Subject: Robots to carry our storage racks

Hello,

Our pickers walk to the racks all day, and we want the racks to come to them. We need an under-ride robot with a lifting turntable: it drives under a rack, lifts it and carries it to the picker. We would take 150 a year.

The racks exist. Each is 1,000 mm square on four corner legs, with 850 mm clear between the legs both ways and its underside 465 mm above the floor. A printed label sits under the middle. A full rack weighs 500 kg, with its centre of mass up to 100 mm from the middle and 1,000 mm above the floor. The legs must travel at least 25 mm clear of the floor, and a lift may take 6 seconds. When the robot turns on the spot, the rack must be able to keep its heading. The turntable should reach 45 degrees per second.

We need 1.3 m/s and 7 hours on a charge. The floor is level coated concrete. Its joints make steps of 5 mm, to be crossed from a standstill, and a few of 10 mm, to be crossed at 0.3 m/s. We cannot put tape, codes or reflectors on it. Wet goods sometimes drip.

Our docks charge at 48 V and 40 A. Their two sprung contacts are 48 mm apart, 62 mm above the floor, and stand 60 mm out from the dock's face.

People walk in the same aisles, so the robot must meet ISO 3691-4. Our service hoist allows 200 kg.

A sheet-metal and machine shop will build it. They have no hardened moulds or press dies, and will not buy any for this number. Two fitters assemble each robot by hand.

Regards,
Warehouse operations

**Design reasoning**

**1. The rack sets the outline**

The legs' inner corners lie 601 mm from the rack's middle (425 × √2). If the body stays inside that circle, it can turn under a raised rack that keeps its heading. The drive wheels therefore sit at mid-length, and the body turns about its own middle. The shell is 700 × 880. With the safety edges the robot is 720 × 937, and its furthest corner sweeps a radius of 547, which leaves 54 to a leg.

The lowered top is at 450, 15 under the rack. A stroke of 60 lifts the legs 45.

The robot's pieces add up to about 172 kg, so robot and rack weigh 6.6 kN. For strength I take a stop at 1.7 m/s², which is 0.5 m from full speed.

**2. Grip that grows with the load**

Sprung drive wheels between four casters are the usual choice. To put 45% of the full weight on the tyres, the springs would push with about 3.0 kN. The empty robot weighs 1.7 kN, so they would lift it off its casters.

I use two bogies instead. Each rocker has a drive wheel ahead of its pivot and a 75 mm twin caster behind. Two 125 mm casters carry the front. With the casters trailing, the tyres take 306/441 × 207/342 = 42% of a centred load. The wheels' and motors' own weight brings that to about 45% of the whole. A slot in the rear bulkhead stops each rocker at 2 degrees, 5 mm at the wheel. A 10 mm step asks 10/441, or 1.3 degrees.

The rocker is 12 mm S355. It turns on a 25 mm pin in PTFE-lined bushes.

**3. Drive units beside an open middle**

Between side web and rocker there are 90 mm. A 150 mm motor cannot lie across that gap, so it lies lengthwise on an 84 mm wide right-angle reducer.

- Rolling (2%) and 0.5 m/s² ask about 470 N, or 21 Nm a wheel. A 750 W servo gives 2.39 × 20 × 0.9 = 43 Nm.
- At 3,000 rpm the 180 mm wheel could run at 1.41 m/s.
- The axle has its own two 6205 bearings, so the reducer carries torque only. The wheel's middle lies 6.5 mm outside the outer bearing's.

**4. Three screws lift, and the middle stays free**

A single central screw would be simpler. It would block the view up to the label and down to the floor, and would have to take 490 Nm from an off-centre rack. Three Tr24 × 5 screws on a radius of 120 leave the middle open. One central gear turns all three, so they cannot get out of step.

- Rack and platform weigh 5.4 kN. With the load 100 mm off centre, two screws can carry 6.3 kN between them while the third is pulled up with 0.9 kN. Counting all of it as load gives 7.2 kN.
- The 400 W motor gives 1.27 × 21.6 × 0.87 = 23.9 Nm at the screws. At 30% efficiency that lifts 9 kN.
- Beyond about 65 mm off centre the far screw is pulled up. Each screw therefore has a thrust ball bearing under the platform and a needle bearing above it.
- The lead angle is 4.2 degrees, so the screws hold the load without the brake.
- Three 25 mm rods in bronze bushes take side loads, and carry the hard stops 2 mm beyond each end of the stroke.

**5. A turntable with nothing electrical on it**

The disc sits on a four-point slewing ring with outer teeth. In a hard stop with the load off centre the ring sees 4.9 kN and about 980 Nm. That is roughly 4.9 + 4 × 980/308 = 18 kN on its balls, against a static rating of 200 kN.

A loaded rack has about 88 kg·m². Reaching 45 degrees/s in 1.2 s asks 58 Nm, and the drive is rated 100. I keep the reducer at 20:1, for with a higher ratio the motor's brake would load the gears harder when it drops on a turning rack.

Sensors, motors and lamps all stay off the disc, so there is no slip ring. The disc is 20 mm aluminium, pocketed from below to a 6 mm skin. A shroud hangs 102 mm from it. At full lift its edge is still 18 below the roof, so no finger reaches the gears.

**6. A flat frame with a direct path to the wheels**

Base plate, bulkheads, webs and ribs are 6 mm S235. Tenons and slots place the main walls for welding. A full-width rib runs between the rear screw posts and the pivots, where most of the load crosses.

**7. A cover that lifts off over the disc**

The shell is vacuum-formed ABS, since that needs only a soft tool. Its opening is 614, for a disc of 610. This leaves almost no flat roof at the flanks, so a rolled aluminium tube bonded under the edge carries it. A rubber lip closes the slot to the shroud and sheds drips on to the roof.

**8. Finding the way and stopping**

- One camera looks at the floor's texture through the base plate, inside a lit hood. A second looks up through the hollow shaft and a window in the disc.
- A safety scanner looks ahead. A bumper, a rear strip and flank ribbons guard by touch.
- A safety relay stops the drives without the controller, and limits turns on the spot to 15 degrees/s.
- Power runs along the right side and signals along the left. The platform's cables hang in free loops that allow the stroke. Each wheel encoder's cable makes a free bow at its rocker.

**Making it at 150 a year**

- Frame, brackets, trays and skirts: laser-cut and bent or rolled. Holes that must agree are machined after welding.
- Screws, posts, bushes and shafts: turned. On nuts, bushes and the hollow shaft, the mating diameters are cut in one chucking.
- Gears: hobbed and hardened 42CrMo4.
- Platform and ring deck: laser-cut, with the seats that set gear centres bored in one set-up.
- Camera hood: printed nylon.
- Bought: motors, reducers, slewing ring, bearings, casters, wheels, battery, drives, scanner, cameras and switchgear.

**Assembly and service**

1. Weld, machine and coat the frame.
2. Feed each rocker's tail through the rear bulkhead, then add pivot, gearmotor, hub, wheel and casters.
3. Fit the camera hood and limit switches while the middle is open.
4. Build the lift on the bench, with all screws at one height, and bolt it in.
5. Add drives, front skirt, scanner, trays and battery, then the other skirts, disc and shell.

The shell comes off after eight screws and one plug, which is reached through the left hatch, held by six more screws. With the shell and a side skirt off, that side's wheel comes off sideways. Grease nipples sit behind the right hatch. Four posts take eye bolts for the hoist.

**Check against the brief**

- Fit under and between the legs, turning included: met, with 15, 65 and 54 mm. Only 5 of the 15 remain where the robot stands a 10 mm step above the rack's feet, so the sag of a full rack's underside must be measured.
- Legs 25 mm clear: missed if the body rocks back just after a 10 mm step, with 45 on the level and 45 − 10 = 35 at a 10 mm step. A bad case is a body rocked back on to the rockers' stops, with the tyres up that step and the rear casters still below it. The step then raises the pivots 6 and tilts the rockers 1.68 degrees, the stops allow 2 more, and the rear legs stand 365 behind the pivots: 45 + 6 − 365 × tan 3.68° = 28. Just down from the step, with the rear legs still over it, 35 − 365 × tan 2° = 22 are left. Stops at 1.5 degrees, still past the step's 1.3, must bring that to 25, and a longer stroke add room for the rack's droop. A corner turned to the rear would keep only 51 − 572 × tan 3.68° = 14, so joints must be crossed with the rack square to the body. A disc 12 lower would leave 23 at the step, and with stops at 3 degrees only 4 just down from it.
- Lift in 6 s: met by calculation, 5.2 s.
- Lifting 500 kg, 100 mm off centre: met by calculation, 7.2 kN against 9.
- Turntable at 45 degrees/s: met by calculation. The body itself turns at 15 at most.
- 1.3 m/s: to be tested. The motors can reach 1.41, and the safety relay trips above 1.4, for a limit at 1.3 would leave the speed control no margin. A drive test must show that the control overshoots by less than that 0.1. The scanner's travel field must be set for a stop from 1.4.
- 7 hours: to be tested. The 1.92 kWh battery allows an average of 274 W. Nonstop driving with a full rack takes 132 N × 1.3 = 172 W and the 24 V units 4.3 A × 24 = 103, which with losses misses 7 hours. Your share of loaded driving is needed, to size the battery.
- Steps: to be tested. I estimate that a 5 mm step against the front casters, from a stand, asks a tyre friction of 0.27 with the load centred and 0.59 with it 100 forward, which is near the limit of polyurethane. If the tyres slip, the controller has the turntable turn the rack by a quarter, which sets the load to one side and asks about 0.27 again. The rear casters ask up to 0.38 wherever it lies. Whether the aisles have room at the joints for the rack's corners, which then swing 707 from the middle, is to be measured.
- Unmarked floor, label reading and drips: to be tested.
- Dock: met in its sizes. The bumper stands 48 ahead of the robot's contacts, so 12 of the dock's 60 remain. Whether the robot always stops within those 12 is to be tested. The contacts take 40 A; the dock's end-of-charge voltage must still be matched to the battery.
- 200 kg: met on the estimate, to be weighed.
- ISO 3691-4: missed. The scanner looks ahead only, so flanks and rear are guarded by touch, while a raised rack's corners swing 707 from the middle. Safety scanners must watch both sides and the rear, and stop wheels, turntable and lift; their places and their view past the legs have to be worked out. The model doesn't have them, and the robot cannot be released without them. The whole robot is then to be assessed.
- No hard tooling: met, as the shell's tool is soft, and lenses and lamp carriers can be milled.
- Assembly by two fitters: to be tested.

Weak spots, all open but the battery's:

- With the load 100 back, its centre is only 35 mm ahead of the pivots. On a step the body can rock back on to the rockers' stops, with the front casters about 15 mm up and 9 mm left below the rear strip, or about 6 with the tyres up a 10 mm step and the rear casters still below it. Stops at 3 degrees would leave nothing there. Just down from that step the strip touches its edge, 20 − 10 − 317 × tan 2° = −1; the stops at 1.5 degrees would leave 2. A tip test with a full rack must pass.
- Braking takes weight off the drive tyres. With the load forward I expect a stop nearer 0.7 m, or 0.7 × (1.4/1.3)² = 0.81 from the speed at which the relay trips. The scanner's travel field must be set for the longer one, plus the way run before the motors brake, and a braking test with a full rack must confirm it.
- The battery comes out only after the disc is off.
- The lift has no hand drive. A way to lower a rack from a dead robot must be added.

design.py (build123d, millimetres) builds the pieces and their assembly, and ends with product, the parts list, where each made piece names the folder of its shop programs. Its other words: bodies: what moves as one, the first standing still; joins: how the copies of a body hold; joints: a tree, each at 0 in the pose drawn; stops: copies that meet at the end of a range; couples: gears, screws, belts and cables; rolls: how it runs on the floor; cables: drawn only; order: each copy with the way it comes from, and how far; show: about six seconds of the product at work; along: threaded on before the wire is fixed; prop: only held or worked on; bends: pressed aside as the other moves; carries: the load of its use; yearly: how many are made in a year; spec: the ratings, loads, sizes and flows of such a product; drives: what moves each axis; tools: tool points with their payload; unit: two parts of one bought reducer or screw. Part 1 of 5:

FILE: design.py
"""Under-ride warehouse robot: two drive wheels on bogies, four casters, a three-screw lift and a turning disc.

x is to the right, y forward, z up; the origin lies on the floor between the drive wheels.
"""

import math
from functools import cache

from build123d import *


# ---------------------------------------------------------------- Outside
WIDTH, LENGTH, END_R, CORNER_R = 700, 880, 1500, 80
SHELL_Z, SHELL_TOP, SHOULDER_R = 140, 400, 35
SHELL_DRAFT = 1  # to leave the forming tool
SHELL_WALL, SHELL_OPENING = 4, 614  # the shell lifts off over the disc
BOND = 2  # a bead of adhesive on the shell's inside: laid 0.5 to 4 thick, it takes up the formed wall
ROOF_RING, ROOF_RING_BOND = (15, 30, 1.5), 8  # a rolled tube under the opening's edge: width, depth, wall; and its bead's width
WIPER_LEG, WIPER_CAP, WIPER_RISE, WIPER_T, WIPER_PRESS = 16, 3, 7, 1, 0.3  # the seal round the shroud, in the disc's shadow
DIMPLE_X, DIMPLE_Y, DIMPLE_D, DIMPLE_FLOOR_D, DIMPLE_DEPTH = 296, 268, 60, 44, 12
DIMPLE_RIM_R, DIMPLE_FLOOR_R = 10, 10
PILLAR_X, PILLAR_Y = 276, 336  # the small screws on the shell's top
SKIRT_INSET, SKIRT_Z, SKIRT_TOP, SKIRT_T = 6, 26, 137, 1.2
SKIRT_FLAT = 2  # a short flat between two rolled radii
SKIRT_SEAM, SKIRT_SEAM_Y, SKIRT_FLANGE = 0.6, 212, 12  # the skirt on each flank comes off for a change of wheels
STRIP_INSET, STRIP_PROUD, STRIP_H = 7, 12, 10  # the rear safety edge: inside the shell's flanks, beyond its end, and its height
UNDER_SKIRT = SKIRT_Z - 0.5  # the top of a safety edge where it passes under the skirt
BUMPER_INSET, BUMPER_PROUD, BUMPER_Z, BUMPER_TOP = -10, 45, 14, 42  # the front one
FLANK_EDGE_Z, FLANK_EDGE_H, FLANK_EDGE_T, FLANK_EDGE_WRAP = 150, 19, 4, 30  # a flat ribbon switch along each flank's rim; wrap in degrees
FLANK_LEAD_Y, FLANK_LEAD_HOLE = -320, 5  # under that ribbon
DISC_D, DISC_T, DISC_Z, PAD_D, PAD_T = 610, 20, 424, 590, 6
LAMP_X, LAMP_Z = 157, 296
LENS_BOTTOM, LENS_TOP, LENS_H, LENS_R, LENS_PROUD = 226, 196, 35, 5, 1.5
LED_COUNT, LED_PITCH = 15, 12.5
FLUTE_BALL, FLUTE_DEPTH, FLUTE_RUN = 12, 1.5, 14
LENS_BACK, LENS_GAP, LENS_PLAY, LENS_SCREW_X, LENS_THREAD = 14, 0.8, 0.3, 100, 7.5
CARRIER_L, CARRIER_H, CARRIER_R, CARRIER_FLOOR, LED_SLOT, LAMP_BOARD = 250, 58, 8, 4, (LED_COUNT * LED_PITCH, 21, 5), (214, 28)
CARRIER_FACE = SHELL_WALL + BOND  # under the shell's outside
LAMP_PLUG = (81, -7)  # on the lamp board's back
SCAN_Z, SCAN_W, SCAN_TOP, SCAN_R = 190, 340, 206, 4  # the scanner's notch in the front end
PANEL_DEPTH = 3  # a flat on the front end for the push buttons
BUTTON_Z, BUTTON_HOLE, STOP_X, BUTTON_XS = 325, 22.5, 215, (-50, 0, 50)  # 22 mm panel buttons
NICHE_X, NICHE_H, NICHE_LIP, NICHE_YS, NICHE_LS = 310, 94, 30, (-122, -150), (166, 110)  # a sunk panel in the right flank and one in the left
FLANK_STOP, BREAKER_AT, LOGIC_FUSE_AT, SERVICE_AT = (-168, 268), (-88, 240), (-64, 276), (-119, 268)  # y and z on those panels
HATCH, HATCH_AT, HATCH_LAP, HATCH_T, HATCH_INSERT = (298, 132), (116, 272), 16, 1.5, (4, 4)  # a service hatch in each flank

# ---------------------------------------------------------------- Chassis
PLATE, BASE_Z, BASE_INSET, BASE_NOSE, FRAME_BEND_R = 6, 20, 21, 10, 8  # the nose keeps a rim ahead of the front casters
FLOOR_Z = BASE_Z + PLATE
CASTER_X, CASTER_Y, CASTER_TRAIL, CASTER_PLATE, CASTER_HOLES = 230, 324, 18, (80, 100, 5), (30, 38)
CASTER_D, CASTER_H, CASTER_OPENING = 75, 100, 132  # the rear ones, on the bogies
FRONT_CASTER_D, FRONT_CASTER_H, FRONT_CASTER_OPENING, CASTER_ARCH = 125, 155, 152, (84, 78)  # the front ones swing through arches in the bulkhead
BRIDGE_IN, BRIDGE_OUT, BRIDGE_END = 154, 322, 360
FRONT_BRIDGE_IN, FRONT_BRIDGE_END, BRIDGE_NOTCH = 138, 376, (182, 343)  # the notch clears the scanner's shield
BRIDGE_TOP = FRONT_CASTER_H + PLATE
BRIDGE_WINDOW, FRONT_BRIDGE_WINDOW, BRIDGE_FOOT, BRIDGE_HEAD = 80, 64, 14, 35  # a window in each leg, and what stays under and over it
BULKHEAD_Y, WEB_X, WEB_TOP, BULKHEAD_TOP, EAR_IN, EAR_TOP = 240, 141, 105, 111, 220, 188  # inner faces, and heights
BULKHEAD_FACE = BULKHEAD_Y + PLATE
TENON, TENON_PLAY, BULKHEAD_TENON_X, WEB_TENON_Y = 40, 0.2, 80, 160
WHEEL_NOTCH_X, WHEEL_NOTCH, WEB_SLOT_YS = 250, 160, (-170, -35, 70, 175)
AIR_SLOT, AIR_SLOT_Y = (220, 60), 110
RIB_H, RIB_SPAN = 25, 78  # flat bars on the base plate
PIVOT_RIB_Y, PIVOT_RIB_H, PIVOT_RIB_END, PIVOT_RIB_SLOPE = -99, 55, 30, (160, 225)
BRACKET_T, BRACKET_LEGS, BRACKET_H, BRACKET_Z, SKIRT_SCREWS = 4, (36, 48), 80, 82, (10, 30)
BRACKET_X = WIDTH / 2 - SKIRT_INSET - SKIRT_T
STAY_X, STAY_W, STAY_H, STAY_FOOT, STAY_GAP = 95, 40, 90, 26, 0.5  # behind the skirt's ends
TAB_T, TAB_W, TAB_FOOT, TAB_H, TAB_HOLE, TAB_XS = 2, 20, 40, 30, 30, (150, 186)  # front and rear
LIFTING_POST_D, LIFTING_POST_THREAD, SHELL_PILLAR_D, SHELL_PILLAR_THREAD = 16, (8, 22), 12, (5, 14)  # threads: size and depth
POST_SPIGOT_D, PILLAR_SPIGOT_D, SPIGOT_PLAY = 12, 8, 1  # posts and pillars reach through the shell
POST_WASHER, PILLAR_WASHER, TOP_WASHER = (13, 24, 2.5), (8.4, 16, 1.6), (5.3, 15, 1.2)  # ISO 7089 M12 and M8 on their shoulders, ISO 7093 M5 on the roof
BUFFER_L, BUFFER_ROOM = 20, 20.5  # rubber sleeves, free; and from their washer to the shell's outside: a wall of 1.7 to 4 squeezes them by 1.2 to 3.5
SPEAKER_AT, SPEAKER_SCREW = (-100, 345), 33

# ---------------------------------------------------------------- Drive units
WHEEL_D, WHEEL_W, WHEEL_X, TYRE_T = 180, 50, 280, 15
AXLE_Z, AXLE_D, AXLE_IN, WHEEL_HUB_X, WHEEL_HUB_L = WHEEL_D / 2, 25, 175, 285, 33
AXLE_COLLAR_D, SPACER_D = 31, 32
AXLE_KEYS = ((205, 40), (301, 25))  # DIN 6885 8 x 7: middle and length
ROCKER_X, ROCKER_T, ROCKER_HUB_R, ROCKER_BORE = 237, 12, 55, 70
ROCKER_BACK, ROCKER_BELLY, ROCKER_NECK = 56, 28, 2  # from the axle's height up to its tail's back, and down to its underside at the rib and at the bulkhead
HEEL_R, ROCKER_TILT = 20, 16  # the sweep from the tail to the neck; degrees nose up while the tail is fed through the bulkhead
ROCKER_WINDOWS = ((-84, 10, 44), (-138, 16, 48), (-194, 18, 44))  # place and diameter
CASTER_PAD = (80, 104, 10)
ROCKER_FACE = ROCKER_X + ROCKER_T
HUB_FLANGE_D, HUB_FLANGE_T, HUB_PCD, HUB_D, HUB_BORE, HUB_SPIGOT, HUB_LIP = 102, 8, 85, 64, 46, 7.5, 2
WHEEL_BEARING, BEARING_XS, BEARING_PLAY = (25, 52, 15), (241, 266), 0.5  # 6205-2RS; the play takes up the rocker's plate tolerance
GEARBOX_W, GEARBOX_H, GEARBOX_REACH, WHEEL_RATIO = 84, 90, 85, 20
MOTOR_X = ROCKER_X - GEARBOX_W / 2
WHEEL_MOTOR = dict(frame=80, length=150, pilot=70, pcd=90, screw=6, shaft=19, reach=35)  # 80 frame servo
SMALL_MOTOR = dict(frame=60, length=135, pilot=50, pcd=70, screw=5, shaft=14, reach=30)  # 60 frame servo
MOTOR_FLANGE, MOTOR_PLUG_X, MOTOR_THREAD, GEARBOX_THREAD, PLANET_THREAD = 8, 12, 14, 18, 12
PIVOT_Y, PIVOT_Z, PIVOT_D, PIVOT_COLLAR_D, ROCK = -135, 52, 25, 44, 2  # low, so that the wheel's pull hardly lifts it; the bogie swings 2 degrees each way, 5 mm at the wheel
BLOCK_X, BLOCK_W, BLOCK_L, BLOCK_FOOT, BLOCK_R, BLOCK_HOLES = 258, 50, 56, 44, 22, (16, 21)
BUSH_D, BUSH_L, BUSH_FLANGE_D, BUSH_FLANGE, BUSH_CHAMFER, END_PLAY = 28, 21.5, 35, 1.5, 1.5, 0.4  # ISO 3547 flanged bushes, bore 25; the chamfer clears their bend
END_WASHER_D, END_WASHER_T = 40, 6
END_THREAD, PIVOT_THREAD = (8, 16), (12, 28)  # size and depth

# ---------------------------------------------------------------- Lift
STROKE, OVERTRAVEL = 60, 2
LIFT_MODULE, CENTRAL_TEETH, SCREW_TEETH, PINION_TEETH, LIFT_RATIO = 2, 84, 36, 20, 12
PRESSURE_ANGLE, BACKLASH, GEAR_Z, GEAR_W = 20, 0.12, 330, 18
SCREW_R = LIFT_MODULE * (CENTRAL_TEETH + SCREW_TEETH) / 2
LIFT_MOTOR_Y = -LIFT_MODULE * (CENTRAL_TEETH + PINION_TEETH) / 2
SCREW_ANGLES, GUIDE_ANGLES, GUIDE_R = (90, 210, 330), (30, 150, 270), 180
POST_D, POST_BORE, POST_TUBE, POST_WAIST, POST_END, POST_PCD, POST_SEAT, POST_THREAD = 60, 36, 34, 41, 20, 48, 1, 15
DECK_Z, DECK_T, DECK_EDGE, DECK_HOLE, DECK_PASSAGE = 256, 12, 40, 90, (104, 70)
DECK_TOP = DECK_Z + DECK_T
NUT_FLANGE, NUT_L, GUIDE_BUSH_L = 10, 30, 50
SCREW_D, LEAD, SCREW_ROOT, NUT_BORE, NUT_ROOT, THREAD_TIP, FLANK = 24, 5, 18.5, 19, 24.5, 1.8, 15  # Tr24 x 5
SCREW_THREAD, SCREW_NECK, SCREW_COLLAR, SCREW_COLLAR_D, SCREW_SEAT_D, SCREW_STUD, GEAR_WASHER_T = 120, 8, 6, 34, 15, 21, 5
THRUST_BEARING, GEAR_BEARING = (20, 35, 10), (60, 78, 10)  # 51104 and 61812-2RS
NEEDLE_BEARING, SCREW_BUSH, SCREW_PLAY = (20, 35, 4), (20, 23, 8), 0.1  # AXK 2035 with its washers, and an ISO 3547 bush
NIPPLE_THREAD, GREASE_HOLE, FITTING_D, FITTING_L = (6, 6), 3, 9, 14  # M6 for DIN 71412 A nipples and for the grease lines' fittings
GREASE_BLOCK, GREASE_AT, GREASE_PITCH, GREASE_SCREW, NIPPLE_Z = (14, 88, 44), (52, 63), 14, 52, 32  # on the power tray, behind the right hatch
BUSH_TURNS = (120, 60, 90)  # each guide bush is turned so that its line leaves toward that block
PLATFORM_Z, PLATFORM_T, PLATFORM_EDGE, RECESS = 314, 12, 32, 2
PLATFORM_TOP = PLATFORM_Z + PLATFORM_T
THRUST_SEAT, NEEDLE_SEAT = 1, 2.5  # both faces are milled, so that the plate's tolerance stays out of the screws' end play
THRUST_Z = PLATFORM_Z + THRUST_SEAT - THRUST_BEARING[2]
NEEDLE_Z = PLATFORM_TOP - NEEDLE_SEAT
SCREW_GEAR_Z = NEEDLE_Z + NEEDLE_BEARING[2] + SCREW_PLAY
ROD_D, ROD_THREAD, HOLDER_D, HOLDER_FLOOR = 25, (10, 22), 44, 10
ROD_PLAY = 0.15  # off the rod: room for its chrome, the bores' scatter and the deck's growth when warm
ROD_Z, ROD_TOP = DECK_TOP - GUIDE_BUSH_L - STROKE - OVERTRAVEL, PLATFORM_Z + RECESS - HOLDER_FLOOR
HOLDER_Z = DECK_TOP + NUT_FLANGE + OVERTRAVEL
SHAFT_BORE, SHAFT_PILOT, SHAFT_FLANGE_D, SHAFT_FLANGE_T, SHAFT_PCD, SHAFT_TOP = 46, 66, 100, 8, 84, 358
CLIP_SPACER = 3  # lifts the circlip clear of the central gear's lip, where it can be spread to 75.6
GEAR_BEARING_Z, GEAR_HUB_D, GEAR_HOLE_D, GEAR_HOLE_PCD = 328, 94, 24, 122
PLANET_L, PLANET_PILOT, PLANET_PCD, PLANET_SHAFT, PLANET_COLLAR, PLANET_REACH = 90, 40, 52, 14, 5, 35  # 60 frame
PINION_HUB_D, PINION_HUB, PINION_L, PINION_WASHER_D, PINION_WASHER_T = 24, 9, 31, 22, 4
SWITCH_X, SWITCH_GAP, SWITCH_L = -45, 1.5, 50  # M12 inductive switches; their nuts set the gap
SWITCH_ZS = (ROD_Z - END_WASHER_T / 2, ROD_Z - END_WASHER_T / 2 + STROKE)

# ---------------------------------------------------------------- Turntable
TURN_MODULE, RING_TEETH, TURN_RATIO = 3, 120, 20  # low enough that the motor's brake slips before a turning rack overloads the reducer
TURN_MOTOR_Y = TURN_MODULE * (RING_TEETH + PINION_TEETH) / 2
DECK_PILLAR_D, DECK_PILLAR_R, DECK_PILLAR_THREAD, RING_DECK_Z, RING_DECK_T, RING_SEAT = 20, 140, (8, 17), 382, 10, 1.5
RING_DECK_D, RING_DECK_BORE, MOTOR_EAR_R, HOME_R, HOME_ANGLE, HOME_GAP = 326, 250, 38, 200, 225, 2.5
RING_BORE, RING_BALL_D, RING_SPIGOT, INNER_PCD, OUTER_PCD, RING_BOLTS = 260, 308, 348, 282, 330, 12
INNER_RACE_Z, INNER_RACE_H, OUTER_RACE_Z, RING_TEETH_W = RING_DECK_Z + RING_DECK_T - RING_SEAT, 28, 397, 20
DISC_SKIN, DISC_RIB, POCKET_CORNER, DISC_COUNTERBORE = 6, 20, 11, 8.5
DISC_POCKETS = ((12, 186, 296), (6, 50, 146))  # count, inner and outer radius
RACE_GRIP, RACE_THREAD, HOME_PLUG = 16.5, 20, (12, 10)
WINDOW_D, WINDOW_SEAT_D, WINDOW_T, DISC_HOLE = 72, 72.4, 4, 60
SHROUD_R, SHROUD_H, SHROUD_T, SHROUD_TABS, SHROUD_THREAD = 301, 102, 1.2, 6, 12

# ---------------------------------------------------------------- Cameras and electrics
CAMERA_W, CAMERA_L, CAMERA_LENS, CAMERA_HOLES = 29, 42, 35, (10, 30)  # C-mount cube camera
FLOOR_CAMERA_Z, RACK_CAMERA_Z = 135, 360  # the lens mounts
RACK_LIGHT_D, RACK_LIGHT_H = 56, 14
FLOOR_BRACKET_HOLES, FLOOR_DOWEL, RACK_BRACKET_HOLES = ((62, 12), (62, -12)), (76, 0), ((41, 6), (41, -6))
CAMERA_OPENING, HOOD_D, HOOD_FLANGE, HOOD_PCD, HOOD_H, HOOD_WALL = 100, 136, 11, 124, 82, 3
RING_BOARD_D, RING_BOARD_BORE, RING_BOARD_PCD, RING_BOARD_Z, RING_PLUG_R = 112, 68, 102, 7, 44
GLASS_D, GLASS_T, GLASS_Z, BOARD_T = 40, 2, 66, 1.6
BATTERY, BATTERY_Y, BATTERY_PAD, THIN_T, STRAP_W, STRAP_X = (280, 144, 260), -326, 4, 2, 44, 178
BATTERY_Z = FLOOR_Z + THIN_T + BATTERY_PAD
BATTERY_TOP, BATTERY_SCREWS = BATTERY_Z + BATTERY[2], (115, 45)
STRAP_PAD, STRAP_PAD_X, STRAP_GAP = (50, 40, 6), 100, 4  # the foam is squeezed by a third
TRAY_X, TRAY_W, TRAY_Z, TRAY_T, TRAY_BEND_R, TRAY_LEG_Z, TRAY_SCREW_X, TRAY_SCREW_Z = 273, 132, 208, 3, 4, 166, 40, 176
TRAY_FLANGE, TRAY_NOTCH = 18, 8
CLIP_WALL, CLIP_LOOP, CLIP_DROP, TIE_BASE = 1.2, 16, 3, (20, 20, 3)  # cable clips and tie bases
TRAY_CLIP_YS = ((-150, 0, 150), (-100, -165))  # right side and left
LID_TIE, ROOF_TIE, WALL_TIE_Z, REAR_TIE_X, FLANK_TIE_YS = (110, 372), (140, 350), 350, 120, (-290, -60, 130)  # on the scanner's shield and in the shell
HEAT_PLATE_W, HEAT_PLATE_Z, HEAT_PLATE_TOP, HEAT_SCREW_XS, HEAT_SCREW_Z = 268, 88, 330, (-120, -40, 40, 120), 99
DRIVE, DRIVE_XS, DRIVE_Z, DRIVE_SCREW, GROMMET_Z, GROMMET_HOLE = (56, 116, 60), (-105, -35, 35, 105), 252, 66, 152, 42
TERMINAL_H, FOOT_T, CAMERA_THREAD, SCANNER_THREAD, BREAKER_THREAD = 30, 4, 6, 8, 8  # of the bought units
PLUS_X, MINUS_X, FUSE_Y, CONTACTOR_YS, BUS_Y = 7, -23, -198, (25, 101), 207  # in line on the power tray, with 45 or more for each cable's lugs
CHOPPER_AT, PRECHARGE_AT, CHOPPER, PRECHARGE = (-45, 0), (-45, 101), (26, 90, 40), (26, 44, 26)  # beside that line
FUSE_SCREW, CONTACTOR_SCREW, BUS_SCREW, CONTACTOR_STUD, LINK, RAIL_END = 38, 29, 37, 28, (16, 34, 3), 10
BOOT_D, BOOT_H, BOOT_WALL = 15.6, 16, 1.6  # over the contactors' studs
BREAKER, BREAKER_SCREW, BREAKER_WINDOW = (64, 40, 76), 24, (30, 20, 2)
COMPUTER_AT, COMPUTER, COMPUTER_SCREWS = (15, -164), (80, 116, 36), (32, 65)  # on the signal tray
CONTROLLER_Y, CONTROLLER, CONTROLLER_SCREWS, STANDOFF = -30, (96, 116), (43, 53), 12
SIGNAL_RAIL_Y, SIGNAL_RAIL_L, RAIL_H = 134, 200, 7.5  # EN 60715 top-hat rail
RELAY_Y, TERMINALS_Y, CONVERTER_Y, SOCKET_Y = 74, 117, 164, 206  # along that rail
CONTROLLER_PLUGS = {"supply": (-36, 36), "safety": (-36, 17), "shell": (-36, -8), "computer": (-36, -35), "drives": (-8, 50),
                    "battery": (-8, -50), "ring": (36, 36), "lower": (36, 14), "upper": (36, -8), "home": (36, -30), "rack light": (14, 50)}
SCANNER_Y, SCANNER_W, SCANNER_H, SCANNER_EYE, SCANNER_SCREWS = 390, 80, 95, 67, (28, 18)
SCANNER_RISER_Y, SCANNER_FOOT_Y, SCANNER_FOOT_X, SCANNER_BRACKET_W = 350, 326, 18, 72
SHIELD, SHIELD_Y, SHIELD_T, SHIELD_BEND_R, SHIELD_NOTCH = (348, 101), 347, 1.2, 1.5, 4  # inside, and its back
SHIELD_SIDE, SHIELD_INSET, SHIELD_PORT, SHIELD_PORT_XS, SHIELD_PORT_Z = 71, 10, 16, (-160, -138), 182
CHARGER, CHARGER_Y, CHARGER_Z, CHARGER_SCREW = (100, 72, 32), 401, 62, (60, 385)  # dock contacts
CHARGER_WINDOW = (CHARGER[0] + 4, CHARGER[2] + 4, 4)

# ---------------------------------------------------------------- The load: length, depth, height, and middle
LOWER_BUNDLE, LOWER_BUNDLE_AT = (520, 440, 140), (-35, 5)
UPPER_BUNDLE, UPPER_BUNDLE_AT, UPPER_BUNDLE_SKEW = (610, 450, 140), (-15, 70), -4

# ---------------------------------------------------------------- Metric screws
PITCH = {3: 0.5, 4: 0.7, 5: 0.8, 6: 1, 8: 1.25, 10: 1.5, 12: 1.75}
TAP_DRILL = {3: 2.5, 4: 3.3, 5: 4.2, 6: 5, 8: 6.8, 10: 8.5, 12: 10.2}
CLEAR = {3: 3.4, 4: 4.5, 5: 5.5, 6: 6.6, 8: 9, 10: 11, 12: 12.5}
CAP_HEAD = {3: 5.5, 4: 7, 5: 8.5, 6: 10, 8: 13, 10: 16, 12: 18}
BUTTON_HEAD = {3: 5.7, 4: 7.6, 5: 9.5, 6: 10.5, 8: 14}
HEX_KEY = {3: 2.5, 4: 3, 5: 4, 6: 5, 8: 6, 10: 8, 12: 10}
SUNK_HEAD, COUNTERBORE = 2.24, 15  # ISO 10642, times the thread; DIN 974 for M8
CLINCH_HOLE, STANDOFF_HOLE = 5.4, 4.2  # M4 nuts and M3 standoffs
SLIP, RUN = 0.03, 0.05  # off the shaft: a pilot's and a running fit's clearance
TIGHT = 0.02  # off the hole: an N7 bearing seat, or a dowel's undersize reamer
KEYS = {25: (8, 7, 4), 19: (6, 6, 3.5), 15: (5, 5, 3), 14: (5, 5, 3)}  # DIN 6885 by shaft: width, height, depth in the shaft
UP, DOWN = (Align.CENTER, Align.CENTER, Align.MIN), (Align.CENTER, Align.CENTER, Align.MAX)
SIDES = (1, -1)  # right and left, or front and rear


# ================================================================ Patterns and places
def polar(radius, angle):
    return radius * math.cos(math.radians(angle)), radius * math.sin(math.radians(angle))


def circle_of(pcd, count, start=0, centre=(0, 0)):
    return [(centre[0] + x, centre[1] + y) for x, y in (polar(pcd / 2, start + 360 * k / count) for k in range(count))]


def corners(x, y, centre=(0, 0)):
    return [(centre[0] + sx * x, centre[1] + sy * y) for sy in SIDES for sx in SIDES]


def at(x=0, y=0, z=0, turn=0):
    return Location((x, y, z), (0, 0, turn))


def under(x=0, y=0, z=0):
    """Upside down."""
    return Location((x, y, z), (180, 0, 0))


def outward(way, x, y=0, z=AXLE_Z):
    """On the right or the left side: own z points outward, own x forward."""
    return Plane((way * x, y, z), x_dir=(0, 1, 0), z_dir=(way, 0, 0)).location


def endward(way, x, y, z):
    """Own z points to the front or the rear, own y up."""
    return Plane((x, y, z), x_dir=(-way, 0, 0), z_dir=(0, way, 0)).location


def on_side(way, x, y, z, lean=0):
    """Own z points to the right or the left, own y up."""
    return Plane((way * x, y, z), x_dir=(0, way, 0), z_dir=(way, 0, math.tan(math.radians(lean)))).location


def on_flank(way, y, z, lean=SHELL_DRAFT):
    """On the shell's right or left."""
    return on_side(way, WIDTH / 2 - END_R + shell_radius(z), y, z, lean)


def shell_radius(z):
    return END_R - (z - SHELL_Z) * math.tan(math.radians(SHELL_DRAFT))


def on_end(way, x, z, radius=None):
    """On the shell's curved front or rear, or upright on a smaller radius: own z points out, own y up."""
    lean, radius = (0, radius) if radius else (math.tan(math.radians(SHELL_DRAFT)), shell_radius(z))
    y = math.sqrt(radius**2 - x**2)
    return Plane((x, way * (y + LENGTH / 2 - END_R), z), x_dir=(-way * y, x, 0), z_dir=(x, way * y, radius * lean)).location


SCREWS_AT = [polar(SCREW_R, angle) for angle in SCREW_ANGLES]
GUIDES_AT = [polar(GUIDE_R, angle) for angle in GUIDE_ANGLES]
POST_HOLES = [p for angle, centre in zip(SCREW_ANGLES, SCREWS_AT) for p in circle_of(POST_PCD, 4, angle + 45, centre)]
BUSH_HOLES = [p for angle, centre in zip(GUIDE_ANGLES, GUIDES_AT) for p in circle_of(POST_PCD, 4, angle + 45, centre)]
DECK_PILLARS = circle_of(2 * DECK_PILLAR_R, 6)
LIFT_MOTOR_HOLES, TURN_MOTOR_HOLES = (circle_of(PLANET_PCD, 4, 45, (0, y)) for y in (LIFT_MOTOR_Y, TURN_MOTOR_Y))
INNER_BOLTS, OUTER_BOLTS = circle_of(INNER_PCD, RING_BOLTS, 15), circle_of(OUTER_PCD, RING_BOLTS, 15)
HUB_HOLES, SHAFT_HOLES, HOOD_HOLES = circle_of(HUB_PCD, 4, 45), circle_of(SHAFT_PCD, 4, 45), circle_of(HOOD_PCD, 4, 45)
GEAR_HOLES = circle_of(GEAR_HOLE_PCD, 10, 18)
HOME_AT = polar(HOME_R, HOME_ANGLE)
SHROUD_ANGLES = [15 + 360 * k / SHROUD_TABS for k in range(SHROUD_TABS)]
SHROUD_TAB_R = math.sqrt(SHROUD_R**2 - (TAB_W / 2) ** 2)
SHROUD_HOLES = [polar(SHROUD_TAB_R - TAB_HOLE, angle) for angle in SHROUD_ANGLES]
BLOCKS_AT = [(way * (BLOCK_X + BLOCK_W / 2), PIVOT_Y) for way in SIDES]
BLOCK_SCREWS = [p for centre in BLOCKS_AT for p in corners(*BLOCK_HOLES, centre)]
BLOCK_DOWELS = [(x, y + way * BLOCK_HOLES[1]) for x, y in BLOCKS_AT for way in SIDES]
SKIRT_TABS = [on_end(way, side * x, FLOOR_Z, END_R - SKIRT_INSET - SKIRT_T) * Rot(-90, 0, 90) for way, x in zip(SIDES, TAB_XS) for side in SIDES]
SKIRT_STAYS = [on_end(way, side * STAY_X, FLOOR_Z, END_R - SKIRT_INSET - SKIRT_T - STAY_GAP) * Rot(-90, 0, 90) for way in SIDES for side in SIDES]
SKIRT_TAB_HOLES = [tuple((place * Pos(TAB_HOLE, 0)).position)[:2] for place in SKIRT_TABS]
SWITCH_FOOT_HOLES = [(SWITCH_X - 24, -GUIDE_R + way * 12) for way in SIDES]
SCANNER_FOOT_HOLES = [(way * SCANNER_FOOT_X, SCANNER_FOOT_Y) for way in SIDES]
CHARGER_HOLES = [(way * CHARGER_SCREW[0], CHARGER_SCREW[1]) for way in SIDES]
SPEAKER_HOLES = circle_of(2 * SPEAKER_SCREW, 2, 90, SPEAKER_AT)
BATTERY_HOLES = corners(*BATTERY_SCREWS, (0, BATTERY_Y))
DRIVE_HOLES = [(x, DRIVE_Z + way * DRIVE_SCREW) for x in DRIVE_XS for way in SIDES]
GROMMET_XS = (DRIVE_XS[0], DRIVE_XS[-1])
FUSE_AT, BUS_AT, CONTACTORS_AT = (PLUS_X, FUSE_Y), ((PLUS_X + MINUS_X) / 2, BUS_Y), [(PLUS_X, y) for y in CONTACTOR_YS]
LINK_AT, LINK_STUDS = (PLUS_X, sum(CONTACTOR_YS) / 2), circle_of(CONTACTOR_YS[1] - CONTACTOR_YS[0] - 2 * CONTACTOR_STUD, 2, 90)
FUSE_HOLES, BUS_HOLES = circle_of(2 * FUSE_SCREW, 2, 90, FUSE_AT), circle_of(2 * BUS_SCREW, 2, 0, BUS_AT)
CONTACTOR_HOLES = [p for centre in CONTACTORS_AT for p in circle_of(2 * CONTACTOR_SCREW, 2, 0, centre)]
MODULE_HOLES = [p for size, centre in ((CHOPPER, CHOPPER_AT), (PRECHARGE, PRECHARGE_AT)) for p in circle_of(size[1] + 14, 2, 90, centre)]
SIGNAL_RAIL_HOLES = circle_of(SIGNAL_RAIL_L - 2 * RAIL_END, 2, 90, (0, SIGNAL_RAIL_Y))
COMPUTER_HOLES, STANDOFFS = corners(*COMPUTER_SCREWS, COMPUTER_AT), corners(*CONTROLLER_SCREWS, (0, CONTROLLER_Y))
GREASE_HOLES, GREASE_YS = circle_of(2 * GREASE_SCREW, 2, 90, GREASE_AT), [(k - 2.5) * GREASE_PITCH for k in range(6)]
POWER_NUTS, SIGNAL_NUTS = FUSE_HOLES + CONTACTOR_HOLES + BUS_HOLES + MODULE_HOLES + GREASE_HOLES, COMPUTER_HOLES + SIGNAL_RAIL_HOLES
NICHE_Z, NICHE_SCREW_XS = TRAY_Z + TRAY_T + NICHE_H / 2, [[way * (length / 2 - 22) for way in SIDES] for length in NICHE_LS]
NICHE_HOLES = [[(way * (NICHE_X + NICHE_LIP / 2 - TRAY_X), y + along) for along in xs] for way, y, xs in zip(SIDES, NICHE_YS, NICHE_SCREW_XS)]
HATCH_HOLES = [(k * (HATCH[0] - HATCH_LAP) / 2, way * (HATCH[1] - HATCH_LAP) / 2) for way in SIDES for k in (-1, 0, 1)]
LED_XS = [(k - (LED_COUNT - 1) / 2) * LED_PITCH for k in range(LED_COUNT)]
RING_BOARD_HOLES = circle_of(RING_BOARD_PCD, 3)


# ================================================================ Features that many pieces share
def revolved(*points, mode=Mode.ADD):
    """Revolves a section about z. Each point is (diameter, z) or (diameter, z, chamfer)."""
    with BuildSketch(Plane.XZ) as section:
        Polygon(*[(p[0] / 2, p[1]) for p in points], align=None)
        for d, z, size in (p for p in points if len(p) == 3):
            chamfer(section.vertices().sort_by_distance((d / 2, z, 0))[0], size)
    revolve(section.sketch, Axis.Z, mode=mode)


def hole(d, depth, lead_in=0):
    """A flat-bottomed hole down from each current location."""
    Cylinder(d / 2, depth, align=DOWN, mode=Mode.SUBTRACT)
    if lead_in:
        Cone(d / 2, d / 2 + lead_in, lead_in, align=DOWN, mode=Mode.SUBTRACT)


def drill_depth(d, thread):
    return thread + 3 * PITCH[d]


def tapped(d, thread):
    """A blind thread, and its core hole three pitches deeper."""
    hole(d, thread)
    hole(TAP_DRILL[d], drill_depth(d, thread))


def countersunk(d, depth):
    CounterSinkHole(CLEAR[d] / 2, SUNK_HEAD * d / 2, depth, counter_sink_angle=90)


def block(x, y, z, size, mode=Mode.ADD):
    """A box that stands on (x, y, z)."""
    with Locations((x, y, z)):
        Box(*size, align=UP, mode=mode)


def pin(x, y, z, d, height, mode=Mode.ADD):
    """A cylinder that stands on (x, y, z)."""
    with Locations((x, y, z)):
        Cylinder(d / 2, height, align=UP, mode=mode)


def keyseat(shaft, z, length, mode=Mode.SUBTRACT):
    """A round-ended keyseat on the +x side of a shaft; added, it is the key itself."""
    width, height, depth = KEYS[shaft]
    with BuildSketch(Plane.YZ.offset(shaft / 2 - depth)) as seat:
        with Locations((0, z)):
            SlotOverall(length, width, rotation=90)
    extrude(seat.sketch, amount=height, mode=mode)


def keyway_reach(shaft):
    _, height, depth = KEYS[shaft]
    return shaft / 2 - depth + height + 0.3


def keyway(shaft, z, length):
    """The keyway of a hub, on its +x side."""
    block(keyway_reach(shaft) / 2, 0, z, (keyway_reach(shaft), KEYS[shaft][0], length), Mode.SUBTRACT)


def folded_line(path, thickness, radius):
    with BuildLine() as line:
        FilletPolyline(*path, radius=radius + thickness / 2)
    return line.wire()


def folded(path, thickness, radius, width, plane=Plane.XZ):
    """Sheet of one width, bent along the corners of its middle line."""
    line = folded_line(path, thickness, radius)
    with BuildSketch(plane) as section:
        trace(line, line_width=thickness)
    extrude(section.sketch, amount=width / 2, both=True)


def pan(size, lips, thickness, radius, notch, way=1):
    """A floor with four lips bent up, or down. The size is inside; the lips are those at the ends of x and of y."""
    for (span, width), lip, plane in zip((size, size[::-1]), lips, (Plane.XZ, Plane.YZ)):
        path = [(side * (span + thickness) / 2, way * z) for side, z in ((-1, lip), (-1, thickness / 2), (1, thickness / 2), (1, lip))]
        folded(path, thickness, radius, width - 2 * notch, plane)


@cache
def gear_outline(module, teeth):
    """Involute teeth, with a gap on +x."""
    pitch = module * teeth / 2
    base, tip, root = pitch * math.cos(math.radians(PRESSURE_ANGLE)), pitch + module, pitch - 1.25 * module
    involute = lambda r: math.tan(a := math.acos(min(base / r, 1))) - a
    half_gap = lambda r: math.degrees(math.pi / (2 * teeth) + BACKLASH / (2 * pitch) + involute(r) - involute(pitch))
    foot, edges = max(base, root), []
    for k in range(teeth):
        gap, after = 360 * k / teeth, 360 * (k + 1) / teeth
        for middle, way in ((gap, 1), (after, -1)):
            edges.append(Edge.make_spline([Vector(polar(r, middle + way * half_gap(r))) for r in (foot + (tip - foot) * f for f in (0, 0.15, 0.4, 0.7, 1))]))
            if root < foot:
                edges.append(Edge.make_line(*(polar(r, middle + way * half_gap(foot)) for r in (root, foot))))
        edges.append(Edge.make_three_point_arc(*(polar(root, gap + way * half_gap(foot)) for way in (-1, 0, 1))))
        edges.append(Edge.make_three_point_arc(*(polar(tip, a) for a in (gap + half_gap(tip), (gap + after) / 2, after - half_gap(tip)))))
    return Face(Wire(edges))


def toothed(module, teeth, z, width):
    extrude(gear_outline(module, teeth).moved(Pos(0, 0, z)), amount=width, dir=(0, 0, 1))


def trapezoid_thread(root, crest, z, turns):
    """Cuts a right-hand groove from the crest's diameter to the root's; on +x its middle lies at z."""
    clear = crest / 2 + math.copysign(0.5, crest - root)
    wide = THREAD_TIP / 2 + abs(clear - root / 2) * math.tan(math.radians(FLANK))
    with BuildSketch(Plane.XZ) as section:
        Polygon((root / 2, -THREAD_TIP / 2), (clear, -wide), (clear, wide), (root / 2, THREAD_TIP / 2), align=None)
    turn = Solid.sweep(section.sketch.face(), Wire([Edge.make_helix(LEAD, LEAD, root / 2)]), is_frenet=True)
    for k in range(turns):
        add(turn.moved(Pos(0, 0, z + k * LEAD)), mode=Mode.SUBTRACT, clean=False)


def plan(inset):
    """The body seen from above: straight sides, bulging ends, round corners."""
    with BuildSketch() as outline:
        Rectangle(WIDTH - 2 * inset, 2 * LENGTH)
        for way in SIDES:
            with Locations((0, way * (LENGTH / 2 - END_R))):
                Circle(END_R - inset, mode=Mode.INTERSECT)
        fillet(outline.vertices(), CORNER_R - inset)
    return outline.sketch


def base_outline(inset):
    """The plan, drawn out at the front."""
    with BuildSketch() as outline:
        with Locations((0, 0), (0, BASE_NOSE)):
            add(plan(inset))
    return outline.sketch


def lift_outline(edge):
    """The six-cornered plate round the screws and guides."""
    with BuildSketch() as outline:
        Polygon(*[p for pair in zip(GUIDES_AT, SCREWS_AT) for p in pair], align=None)
        offset(amount=edge)
    return outline.sketch


# ================================================================ Covers and lamps
PANEL = Plane(on_end(1, 0, BUTTON_Z)).offset(-PANEL_DEPTH)
LAMPS = [on_end(-1, way * LAMP_X, LAMP_Z) for way in SIDES]
LAMP_WINDOWS = [Plane(place.position, x_dir=(1, 0, 0), z_dir=-PANEL.z_dir) for place in LAMPS]
STOP_BUTTONS = [on_end(1, way * STOP_X, BUTTON_Z) for way in SIDES]
PUSH_BUTTONS = [PANEL.location * at(-x) for x in BUTTON_XS]
HATCHES = [on_flank(way, *HATCH_AT) for way in SIDES]
HATCH_SCREWS = [place * at(x, y) for place in HATCHES for x, y in HATCH_HOLES]
FLANK_LEADS = [on_flank(way, FLANK_LEAD_Y, FLANK_EDGE_Z) for way in SIDES]
FLANK_WINDOWS = [[(on_flank(way, y, NICHE_Z, -SHELL_DRAFT), (length - 4, NICHE_H - 6, 8)), (on_flank(way, *HATCH_AT, -SHELL_DRAFT), (*[size - 2 * HATCH_LAP for size in HATCH], 8))]
                 for way, y, length in zip(SIDES, NICHE_YS, NICHE_LS)]  # each is cut square to the other flank


def shell_form(inset, below=0):
    """The solid body of the shell, inset from its outside, and run on below its rim."""
    floor_z = SHELL_TOP - DIMPLE_DEPTH - inset
    slope = (DIMPLE_D - DIMPLE_FLOOR_D) / 2 / DIMPLE_DEPTH
    floor_r = DIMPLE_FLOOR_D / 2 + inset * (math.hypot(1, slope) - slope)
    with BuildPart() as form:
        with BuildSketch(Plane.XY.offset(SHELL_Z - below)):
            add(plan(inset - below * math.tan(math.radians(SHELL_DRAFT))))
        extrude(amount=SHELL_TOP - inset - SHELL_Z + below, taper=SHELL_DRAFT)
        fillet(form.edges().group_by(Axis.Z)[-1], SHOULDER_R - inset)
        with Locations([(x, y, floor_z) for x, y in corners(DIMPLE_X, DIMPLE_Y)]):
            Cone(floor_r, floor_r + 2 * DIMPLE_DEPTH * slope, 2 * DIMPLE_DEPTH, align=UP, mode=Mode.SUBTRACT)
        fillet([e for e in form.edges(Select.NEW) if e.bounding_box().min.Z > floor_z + 1], DIMPLE_RIM_R - inset)
        fillet([e for e in form.edges().filter_by(GeomType.CIRCLE) if abs(e.center().Z - floor_z) < 0.01], DIMPLE_FLOOR_R + inset)
        split(bisect_by=PANEL.offset(-inset), keep=Keep.BOTTOM)
    return form.part


def lens_outline(gap=0):
    with BuildSketch() as outline:
        Polygon((-LENS_BOTTOM / 2, -LENS_H / 2), (LENS_BOTTOM / 2, -LENS_H / 2), (LENS_TOP / 2, LENS_H / 2), (-LENS_TOP / 2, LENS_H / 2), align=None)
        fillet(outline.vertices(), LENS_R)
        if gap:
            offset(amount=gap)
    return outline.sketch


def make_shell():
    with BuildPart() as shell:
        add(shell_form(0))
        add(shell_form(SHELL_WALL, below=5), mode=Mode.SUBTRACT)
        with Locations((0, 0, SHELL_TOP)):
            hole(SHELL_OPENING, 2 * SHELL_WALL)
            with Locations(corners(DIMPLE_X, DIMPLE_Y)):
                hole(POST_SPIGOT_D + SPIGOT_PLAY, 2 * DIMPLE_DEPTH)
            with Locations(corners(PILLAR_X, PILLAR_Y)):
                hole(PILLAR_SPIGOT_D + SPIGOT_PLAY, 2 * SHELL_WALL)
        with BuildSketch(*LAMP_WINDOWS):
            add(lens_outline(LENS_GAP))
        extrude(amount=30, both=True, mode=Mode.SUBTRACT)
        with BuildSketch(Plane.XZ.offset(-LENGTH / 2)):  # the scanner's notch
            with Locations((0, SHELL_Z)):
                RectangleRounded(SCAN_W, 2 * (SCAN_TOP - SHELL_Z), SCAN_R)
        extrude(amount=60, mode=Mode.SUBTRACT)
        with Locations(STOP_BUTTONS + PUSH_BUTTONS):
            Hole(BUTTON_HOLE / 2, 2 * SHELL_WALL)
        for place, size in sum(FLANK_WINDOWS, []):
            with BuildSketch(Plane(place)):
                RectangleRounded(*size)
            extrude(amount=3 * SHELL_WALL, both=True, mode=Mode.SUBTRACT)
        with Locations(HATCH_SCREWS):
            Hole(HATCH_INSERT[0] / 2, 2 * SHELL_WALL)
        with Locations(FLANK_LEADS):
            Hole(FLANK_LEAD_HOLE / 2, 2 * SHELL_WALL)
    return shell.part


ROOF_RING_R, ROOF_RING_TOP = (SHELL_OPENING + ROOF_RING[0]) / 2, SHELL_TOP - SHELL_WALL - BOND


def make_roof_ring():
    """Carries the roof's edge across from flank to flank, and deepens the opening to a collar round the shroud. The origin is in the middle of its section."""
    wide, deep, wall = ROOF_RING
    with BuildPart() as ring:
        with BuildSketch(Plane.XZ):
            with Locations((ROOF_RING_R, 0)):
                RectangleRounded(wide, deep, wall + 0.5)
                RectangleRounded(wide - 2 * wall, deep - 2 * wall, 0.5, mode=Mode.SUBTRACT)
        revolve(axis=Axis.Z)
    return ring.part


def make_wiper():
    """Its leg is bonded in the opening; its lip bears on the shroud, and sheds what drips from the disc outward on to the roof."""
    leg, cap, lip = SHELL_OPENING - 2 * WIPER_T, SHELL_OPENING + 2 * WIPER_CAP, 2 * (SHROUD_R + SHROUD_T - WIPER_PRESS)
    with BuildPart() as wiper:
        revolved((leg, -WIPER_LEG), (SHELL_OPENING, -WIPER_LEG), (SHELL_OPENING, 0), (cap, 0), (cap, WIPER_T), (leg + WIPER_T, 3 * WIPER_T),
                 (lip + WIPER_T, WIPER_RISE + WIPER_T), (lip, WIPER_RISE), (leg, WIPER_T))
    return wiper.part


def make_hatch():
    with BuildPart() as hatch:
        with BuildSketch():
            RectangleRounded(*HATCH, 8)
            with Locations(HATCH_HOLES):
                Circle(CLEAR[3] / 2, mode=Mode.SUBTRACT)
        extrude(amount=HATCH_T)
    return hatch.part


def end_curve(radius, crown, mode):
    """The shell's bulge as a lamp sees it: a cylinder about an upright axis, with its crown at that z."""
    with Locations((0, 0, crown - radius)):
        Cylinder(radius, 2 * CARRIER_H, rotation=(90, 0, 0), mode=mode)


def lens_face(x):
    radius = shell_radius(LAMP_Z) + LENS_PROUD
    return LENS_PROUD - radius + math.sqrt(radius**2 - x**2)


def make_lens():
    with BuildPart() as lens:
        with BuildSketch(Plane.XY.offset(-LENS_BACK)):
            add(lens_outline())
        extrude(amount=2 * LENS_BACK)
        end_curve(shell_radius(LAMP_Z) + LENS_PROUD, LENS_PROUD, Mode.INTERSECT)
        with BuildPart(mode=Mode.PRIVATE) as flute:  # one in front of each LED
            Cylinder(FLUTE_BALL / 2, FLUTE_RUN, rotation=(90, 0, 0))
            with Locations([(0, way * FLUTE_RUN / 2) for way in SIDES]):
                Sphere(FLUTE_BALL / 2, rotation=(90, 0, 0))
        with Locations([(x, 0, lens_face(x) - FLUTE_DEPTH + FLUTE_BALL / 2) for x in LED_XS]):
            add(flute.part, mode=Mode.SUBTRACT)
        with Locations([under(way * LENS_SCREW_X, 0, -LENS_BACK) for way in SIDES]):
            tapped(3, LENS_THREAD)
    return lens.part


def make_lamp_carrier():  # bonded inside the shell
    with BuildPart() as carrier:
        with BuildSketch(Plane.XY.offset(-LENS_BACK - CARRIER_FLOOR)):
            RectangleRounded(CARRIER_L, CARRIER_H, CARRIER_R)
        extrude(amount=LENS_BACK + CARRIER_FLOOR)
        end_curve(shell_radius(LAMP_Z) - CARRIER_FACE, -CARRIER_FACE, Mode.INTERSECT)
        with BuildSketch(Plane.XY.offset(-LENS_BACK)):
            add(lens_outline(LENS_PLAY))
        extrude(amount=LENS_BACK, mode=Mode.SUBTRACT)
        with BuildSketch():
            RectangleRounded(*LED_SLOT)
            with Locations([(way * LENS_SCREW_X, 0) for way in SIDES]):
                Circle(CLEAR[3] / 2)
        extrude(amount=-2 * LENS_BACK, mode=Mode.SUBTRACT)
    return carrier.part


def make_lamp_bond():  # laid round the window; the lens is held 1.5 proud by a jig while it cures
    with BuildPart() as bead:
        with BuildSketch():
            RectangleRounded(CARRIER_L - BOND, CARRIER_H - BOND, CARRIER_R)
            add(lens_outline(LENS_GAP + BOND), mode=Mode.SUBTRACT)
        extrude(amount=-LENS_BACK)
        end_curve(shell_radius(LAMP_Z) - SHELL_WALL, -SHELL_WALL, Mode.INTERSECT)
        end_curve(shell_radius(LAMP_Z) - CARRIER_FACE, -CARRIER_FACE, Mode.SUBTRACT)
    return bead.part


def make_lamp_board():
    with BuildPart() as board:
        with BuildSketch():
            Rectangle(*LAMP_BOARD)
            with Locations([(way * LENS_SCREW_X, 0) for way in SIDES]):
                Circle(1.6, mode=Mode.SUBTRACT)
        extrude(amount=BOARD_T)
    return board.part

def skirt_line():
    """The middle line of the front skirt, from the right seam round to the left one."""
    inset = SKIRT_INSET + SKIRT_T / 2
    end_r, corner_r, span = END_R - inset, CORNER_R - inset, END_R - CORNER_R
    half = math.degrees(math.asin((WIDTH / 2 - CORNER_R) / math.hypot(span, SKIRT_FLAT)) - math.atan2(SKIRT_FLAT, span))
    corner_y = LENGTH / 2 - END_R + polar(span, half)[0] - polar(SKIRT_FLAT, half)[1]
    seam_y = SKIRT_SEAM_Y + SKIRT_SEAM / 2
    with BuildLine() as line:
        last = Line((WIDTH / 2 - inset, seam_y), (WIDTH / 2 - inset, corner_y))
        for radius, angle, flat in ((corner_r, 90 - half, SKIRT_FLAT), (end_r, 2 * half, SKIRT_FLAT), (corner_r, 90 - half, corner_y - seam_y)):
            last = JernArc(last @ 1, last % 1, radius, angle)
            last = PolarLine(last @ 1, flat, direction=last % 1)
    return line.wire()


SKIRT_SCREW_ZS = [BRACKET_Z + way * SKIRT_SCREWS[1] - SKIRT_Z for way in SIDES]


def skirt(window):
    with BuildPart() as half:
        with BuildSketch():
            trace(skirt_line(), line_width=SKIRT_T)
        extrude(amount=SKIRT_TOP - SKIRT_Z, dir=(0, 0, 1))
        with Locations([outward(way, WIDTH / 2, SKIRT_SEAM_Y + SKIRT_SCREWS[0], z) for way in SIDES for z in SKIRT_SCREW_ZS]):
            hole(CLEAR[5], 2 * SKIRT_INSET)
        if window:  # for the dock contacts
            with BuildSketch(Plane.XZ.offset(-LENGTH / 2)):
                with Locations((0, CHARGER_Z - SKIRT_Z)):
                    RectangleRounded(*CHARGER_WINDOW)
            extrude(amount=20, mode=Mode.SUBTRACT)
    return half.part


def make_front_skirt():
    return skirt(window=True)


def make_rear_skirt():
    return skirt(window=False)


SIDE_SKIRT_PATH = [(x, z) for z, xs in ((SKIRT_T / 2, (SKIRT_FLANGE, SKIRT_T / 2)), (SKIRT_TOP - SKIRT_Z - SKIRT_T / 2, (SKIRT_T / 2, SKIRT_FLANGE))) for x in xs]


def make_side_skirt():  # a channel over each drive wheel
    with BuildPart() as cover:
        folded(SIDE_SKIRT_PATH, SKIRT_T, SKIRT_T, 2 * SKIRT_SEAM_Y - SKIRT_SEAM)
        with Locations([outward(-1, 0, way * (SKIRT_SEAM_Y - SKIRT_SCREWS[0]), z) for way in SIDES for z in SKIRT_SCREW_ZS]):
            hole(CLEAR[5], SKIRT_T)
    return cover.part


TAB_PATH = [(TAB_FOOT, TAB_T / 2), (TAB_T / 2, TAB_T / 2), (TAB_T / 2, TAB_H)]


def make_tab():  # spot-welded to the skirts and the shroud
    with BuildPart() as tab:
        folded(TAB_PATH, TAB_T, TAB_T, TAB_W)
        with Locations((TAB_HOLE, 0, TAB_T)):
            hole(CLEAR[5], TAB_T)
    return tab.part


def spacer_post(d, length, screw, thread):
    """A round bar with a thread in each end."""
    with BuildPart() as post:
        revolved((0, 0), (d, 0, 0.5), (d, length, 0.5), (0, length))
        with Locations(at(z=length), under()):
            tapped(screw, thread)
    return post.part


def shell_post(d, spigot, washer, top, screw, thread):
    """The top screw tightens on its spigot, level with the shell's outside; a rubber sleeve on its shoulder presses the wall up against that screw's washer."""
    length = top - BRIDGE_TOP
    shoulder = length - BUFFER_ROOM - washer[2]
    with BuildPart() as post:
        revolved((0, 0), (d, 0, 0.5), (d, shoulder), (spigot, shoulder), (spigot, length, 0.3), (0, length))
        with Locations(at(z=length), under()):
            tapped(screw, thread)
    return post.part


def make_lifting_post():  # it also takes an eye bolt for an upright sling
    return shell_post(LIFTING_POST_D, POST_SPIGOT_D, POST_WASHER, SHELL_TOP - DIMPLE_DEPTH, *LIFTING_POST_THREAD)


def make_shell_pillar():
    return shell_post(SHELL_PILLAR_D, PILLAR_SPIGOT_D, PILLAR_WASHER, SHELL_TOP, *SHELL_PILLAR_THREAD)


# ================================================================ Chassis
BASE_THREADS = {4: HOOD_HOLES + SPEAKER_HOLES,
                5: SKIRT_TAB_HOLES + SWITCH_FOOT_HOLES + SCANNER_FOOT_HOLES + BATTERY_HOLES,
                6: BLOCK_SCREWS + CHARGER_HOLES}


def base_blank():
    with BuildSketch() as blank:
        add(base_outline(BASE_INSET))
        Circle(CAMERA_OPENING / 2, mode=Mode.SUBTRACT)
        for end, d in zip(SIDES, (FRONT_CASTER_OPENING, CASTER_OPENING)):
            with Locations([(way * CASTER_X, end * CASTER_Y) for way in SIDES]):
                Circle(d / 2, mode=Mode.SUBTRACT)
        with Locations([(way * WIDTH / 2, 0) for way in SIDES]):  # the wheels come off sideways
            RectangleRounded(WIDTH - 2 * WHEEL_NOTCH_X, WHEEL_NOTCH, 8, mode=Mode.SUBTRACT)
        with Locations([(way * MOTOR_X, AIR_SLOT_Y) for way in SIDES]):  # cooling air for the motors; the plate stays whole from each web to its pivot block
            SlotOverall(*AIR_SLOT, rotation=90, mode=Mode.SUBTRACT)
        with Locations([(way * WHEEL_X, 160) for way in SIDES]):
            RectangleRounded(60, 120, 15, mode=Mode.SUBTRACT)
        with Locations((0, BATTERY_Y)):  # shut by the battery tray
            RectangleRounded(190, 100, 15, mode=Mode.SUBTRACT)
        with Locations([at(x, y, turn=-math.copysign(45, x * y)) for x, y in corners(DIMPLE_X - 8, DIMPLE_Y + 8)]):  # a driver's way to the lifting posts
            SlotOverall(38, 15, mode=Mode.SUBTRACT)
        with Locations(SPEAKER_AT), GridLocations(14, 0, 3, 1):
            SlotOverall(32, 7, rotation=90, mode=Mode.SUBTRACT)
        with Locations(corners(BULKHEAD_TENON_X, BULKHEAD_Y + PLATE / 2)):
            Rectangle(TENON + TENON_PLAY, PLATE + TENON_PLAY, mode=Mode.SUBTRACT)
        with Locations(corners(WEB_X + PLATE / 2, WEB_TENON_Y)):
            Rectangle(PLATE + TENON_PLAY, TENON + TENON_PLAY, mode=Mode.SUBTRACT)
    return blank.sketch


def make_base_plate():
    with BuildPart() as plate:
        extrude(base_blank(), amount=PLATE)
        with Locations((0, 0, PLATE)):
            with Locations(SCREWS_AT):
                hole(POST_D, POST_SEAT)
            for d, spots in BASE_THREADS.items():
                with Locations(spots):
                    hole(d, PLATE)
            with Locations(BLOCK_DOWELS):
                hole(6 - TIGHT, PLATE)
        with Locations([under(x, y) for x, y in POST_HOLES]):
            countersunk(6, PLATE)
    return plate.part


def tenons(x):
    with Locations([(way * x, 0) for way in SIDES]):
        Rectangle(TENON, PLATE - 1, align=(Align.CENTER, Align.MAX))


TRAY_THREADS = [(side * TRAY_X + way * TRAY_SCREW_X, TRAY_SCREW_Z - FLOOR_Z) for side in SIDES for way in SIDES]
BULKHEAD_THREADS = [(x, HEAT_SCREW_Z - FLOOR_Z) for x in HEAT_SCREW_XS] + TRAY_THREADS


def bulkhead_outline(*shoulder):
    """An ear on each side carries a tray; the shoulder leads from it down to the middle."""
    half = [(x, z - FLOOR_Z) for x, z in ((BRIDGE_OUT, FLOOR_Z), (BRIDGE_OUT, EAR_TOP), (EAR_IN, EAR_TOP), *shoulder)]
    with BuildSketch() as outline:
        Polygon(*half, *[(-x, y) for x, y in half[::-1]], align=None)
        fillet(outline.vertices().filter_by(lambda v: v.Y > 0), 6)
        tenons(BULKHEAD_TENON_X)
        with Locations([(way * 65, 38) for way in SIDES]):
            SlotOverall(100, 36, mode=Mode.SUBTRACT)
    return outline.sketch


def bulkhead_blank():
    with BuildSketch() as blank:
        add(bulkhead_outline((EAR_IN, BRIDGE_TOP), (HEAT_PLATE_W / 2, BRIDGE_TOP), (HEAT_PLATE_W / 2, BULKHEAD_TOP)))
        with Locations([(way * CASTER_X, 0) for way in SIDES]):
            SlotOverall(2 * CASTER_ARCH[1], CASTER_ARCH[0], rotation=90, mode=Mode.SUBTRACT)
            with Locations((0, 106)):
                SlotOverall(130, 22, mode=Mode.SUBTRACT)
    return blank.sketch


def rocker_stop(edge, way):
    """The height at which a rocker's edge, that far above the axle, meets the rear bulkhead as it swings up or down."""
    return PIVOT_Z - FLOOR_Z + (AXLE_Z - PIVOT_Z + edge) / math.cos(math.radians(ROCK)) + way * (BULKHEAD_FACE + PIVOT_Y) * math.tan(math.radians(ROCK))


def rear_bulkhead_blank():
    """Each rocker swings in a slot, whose ends are its stops; the cross slot lets its caster pad through."""
    low, high = rocker_stop(-ROCKER_NECK, -1), rocker_stop(ROCKER_BACK, 1)
    with BuildSketch() as blank:
        add(bulkhead_outline((BRIDGE_IN - 10, BULKHEAD_TOP)))
        with Locations([(way * (ROCKER_X + ROCKER_T / 2), (low + high) / 2) for way in SIDES]):
            RectangleRounded(2 * ROCKER_T, high - low, 3, mode=Mode.SUBTRACT)
        with Locations([(way * CASTER_X, CASTER_H + CASTER_PAD[2] / 2 - FLOOR_Z) for way in SIDES]):
            RectangleRounded(CASTER_PAD[0] + 8, 2 * CASTER_PAD[2] + 4, 3, mode=Mode.SUBTRACT)
    return blank.sketch


def bulkhead(blank, threads):
    with BuildPart() as wall:
        extrude(blank, amount=PLATE, dir=(0, 0, 1))
        with Locations(threads):
            Hole(6 / 2)
    return wall.part


def make_bulkhead():
    return bulkhead(bulkhead_blank(), BULKHEAD_THREADS)


def make_rear_bulkhead():
    return bulkhead(rear_bulkhead_blank(), TRAY_THREADS)


def make_side_web():
    height = WEB_TOP - FLOOR_Z
    with BuildPart() as web:
        with BuildSketch():
            Rectangle(2 * BULKHEAD_Y, height, align=(Align.CENTER, Align.MIN))
            tenons(WEB_TENON_Y)
            with Locations([(y, height / 2) for y in WEB_SLOT_YS]):
                SlotOverall(80, 34, mode=Mode.SUBTRACT)
            with Locations((PIVOT_RIB_Y, 0)):
                Rectangle(PLATE + TENON_PLAY, PIVOT_RIB_H, align=(Align.CENTER, Align.MIN), mode=Mode.SUBTRACT)
        extrude(amount=PLATE)
    return web.part


def make_pivot_rib():
    """Across the whole frame, through both webs: it leads the rear screw posts' load out to the bogies' pivots."""
    half = [(BRIDGE_OUT, 0), (BRIDGE_OUT, PIVOT_RIB_END), (PIVOT_RIB_SLOPE[1], PIVOT_RIB_END), (PIVOT_RIB_SLOPE[0], PIVOT_RIB_H)]
    with BuildPart() as rib:
        with BuildSketch():
            Polygon(*half, *[(-x, y) for x, y in half[::-1]], align=None)
        extrude(amount=PLATE, dir=(0, 0, 1))
    return rib.part


def make_cross_rib():
    """From web to web, on each side of the front screw post."""
    with BuildPart() as rib:
        Box(2 * WEB_X, RIB_H, PLATE, align=(Align.CENTER, Align.MIN, Align.MIN))
    return rib.part
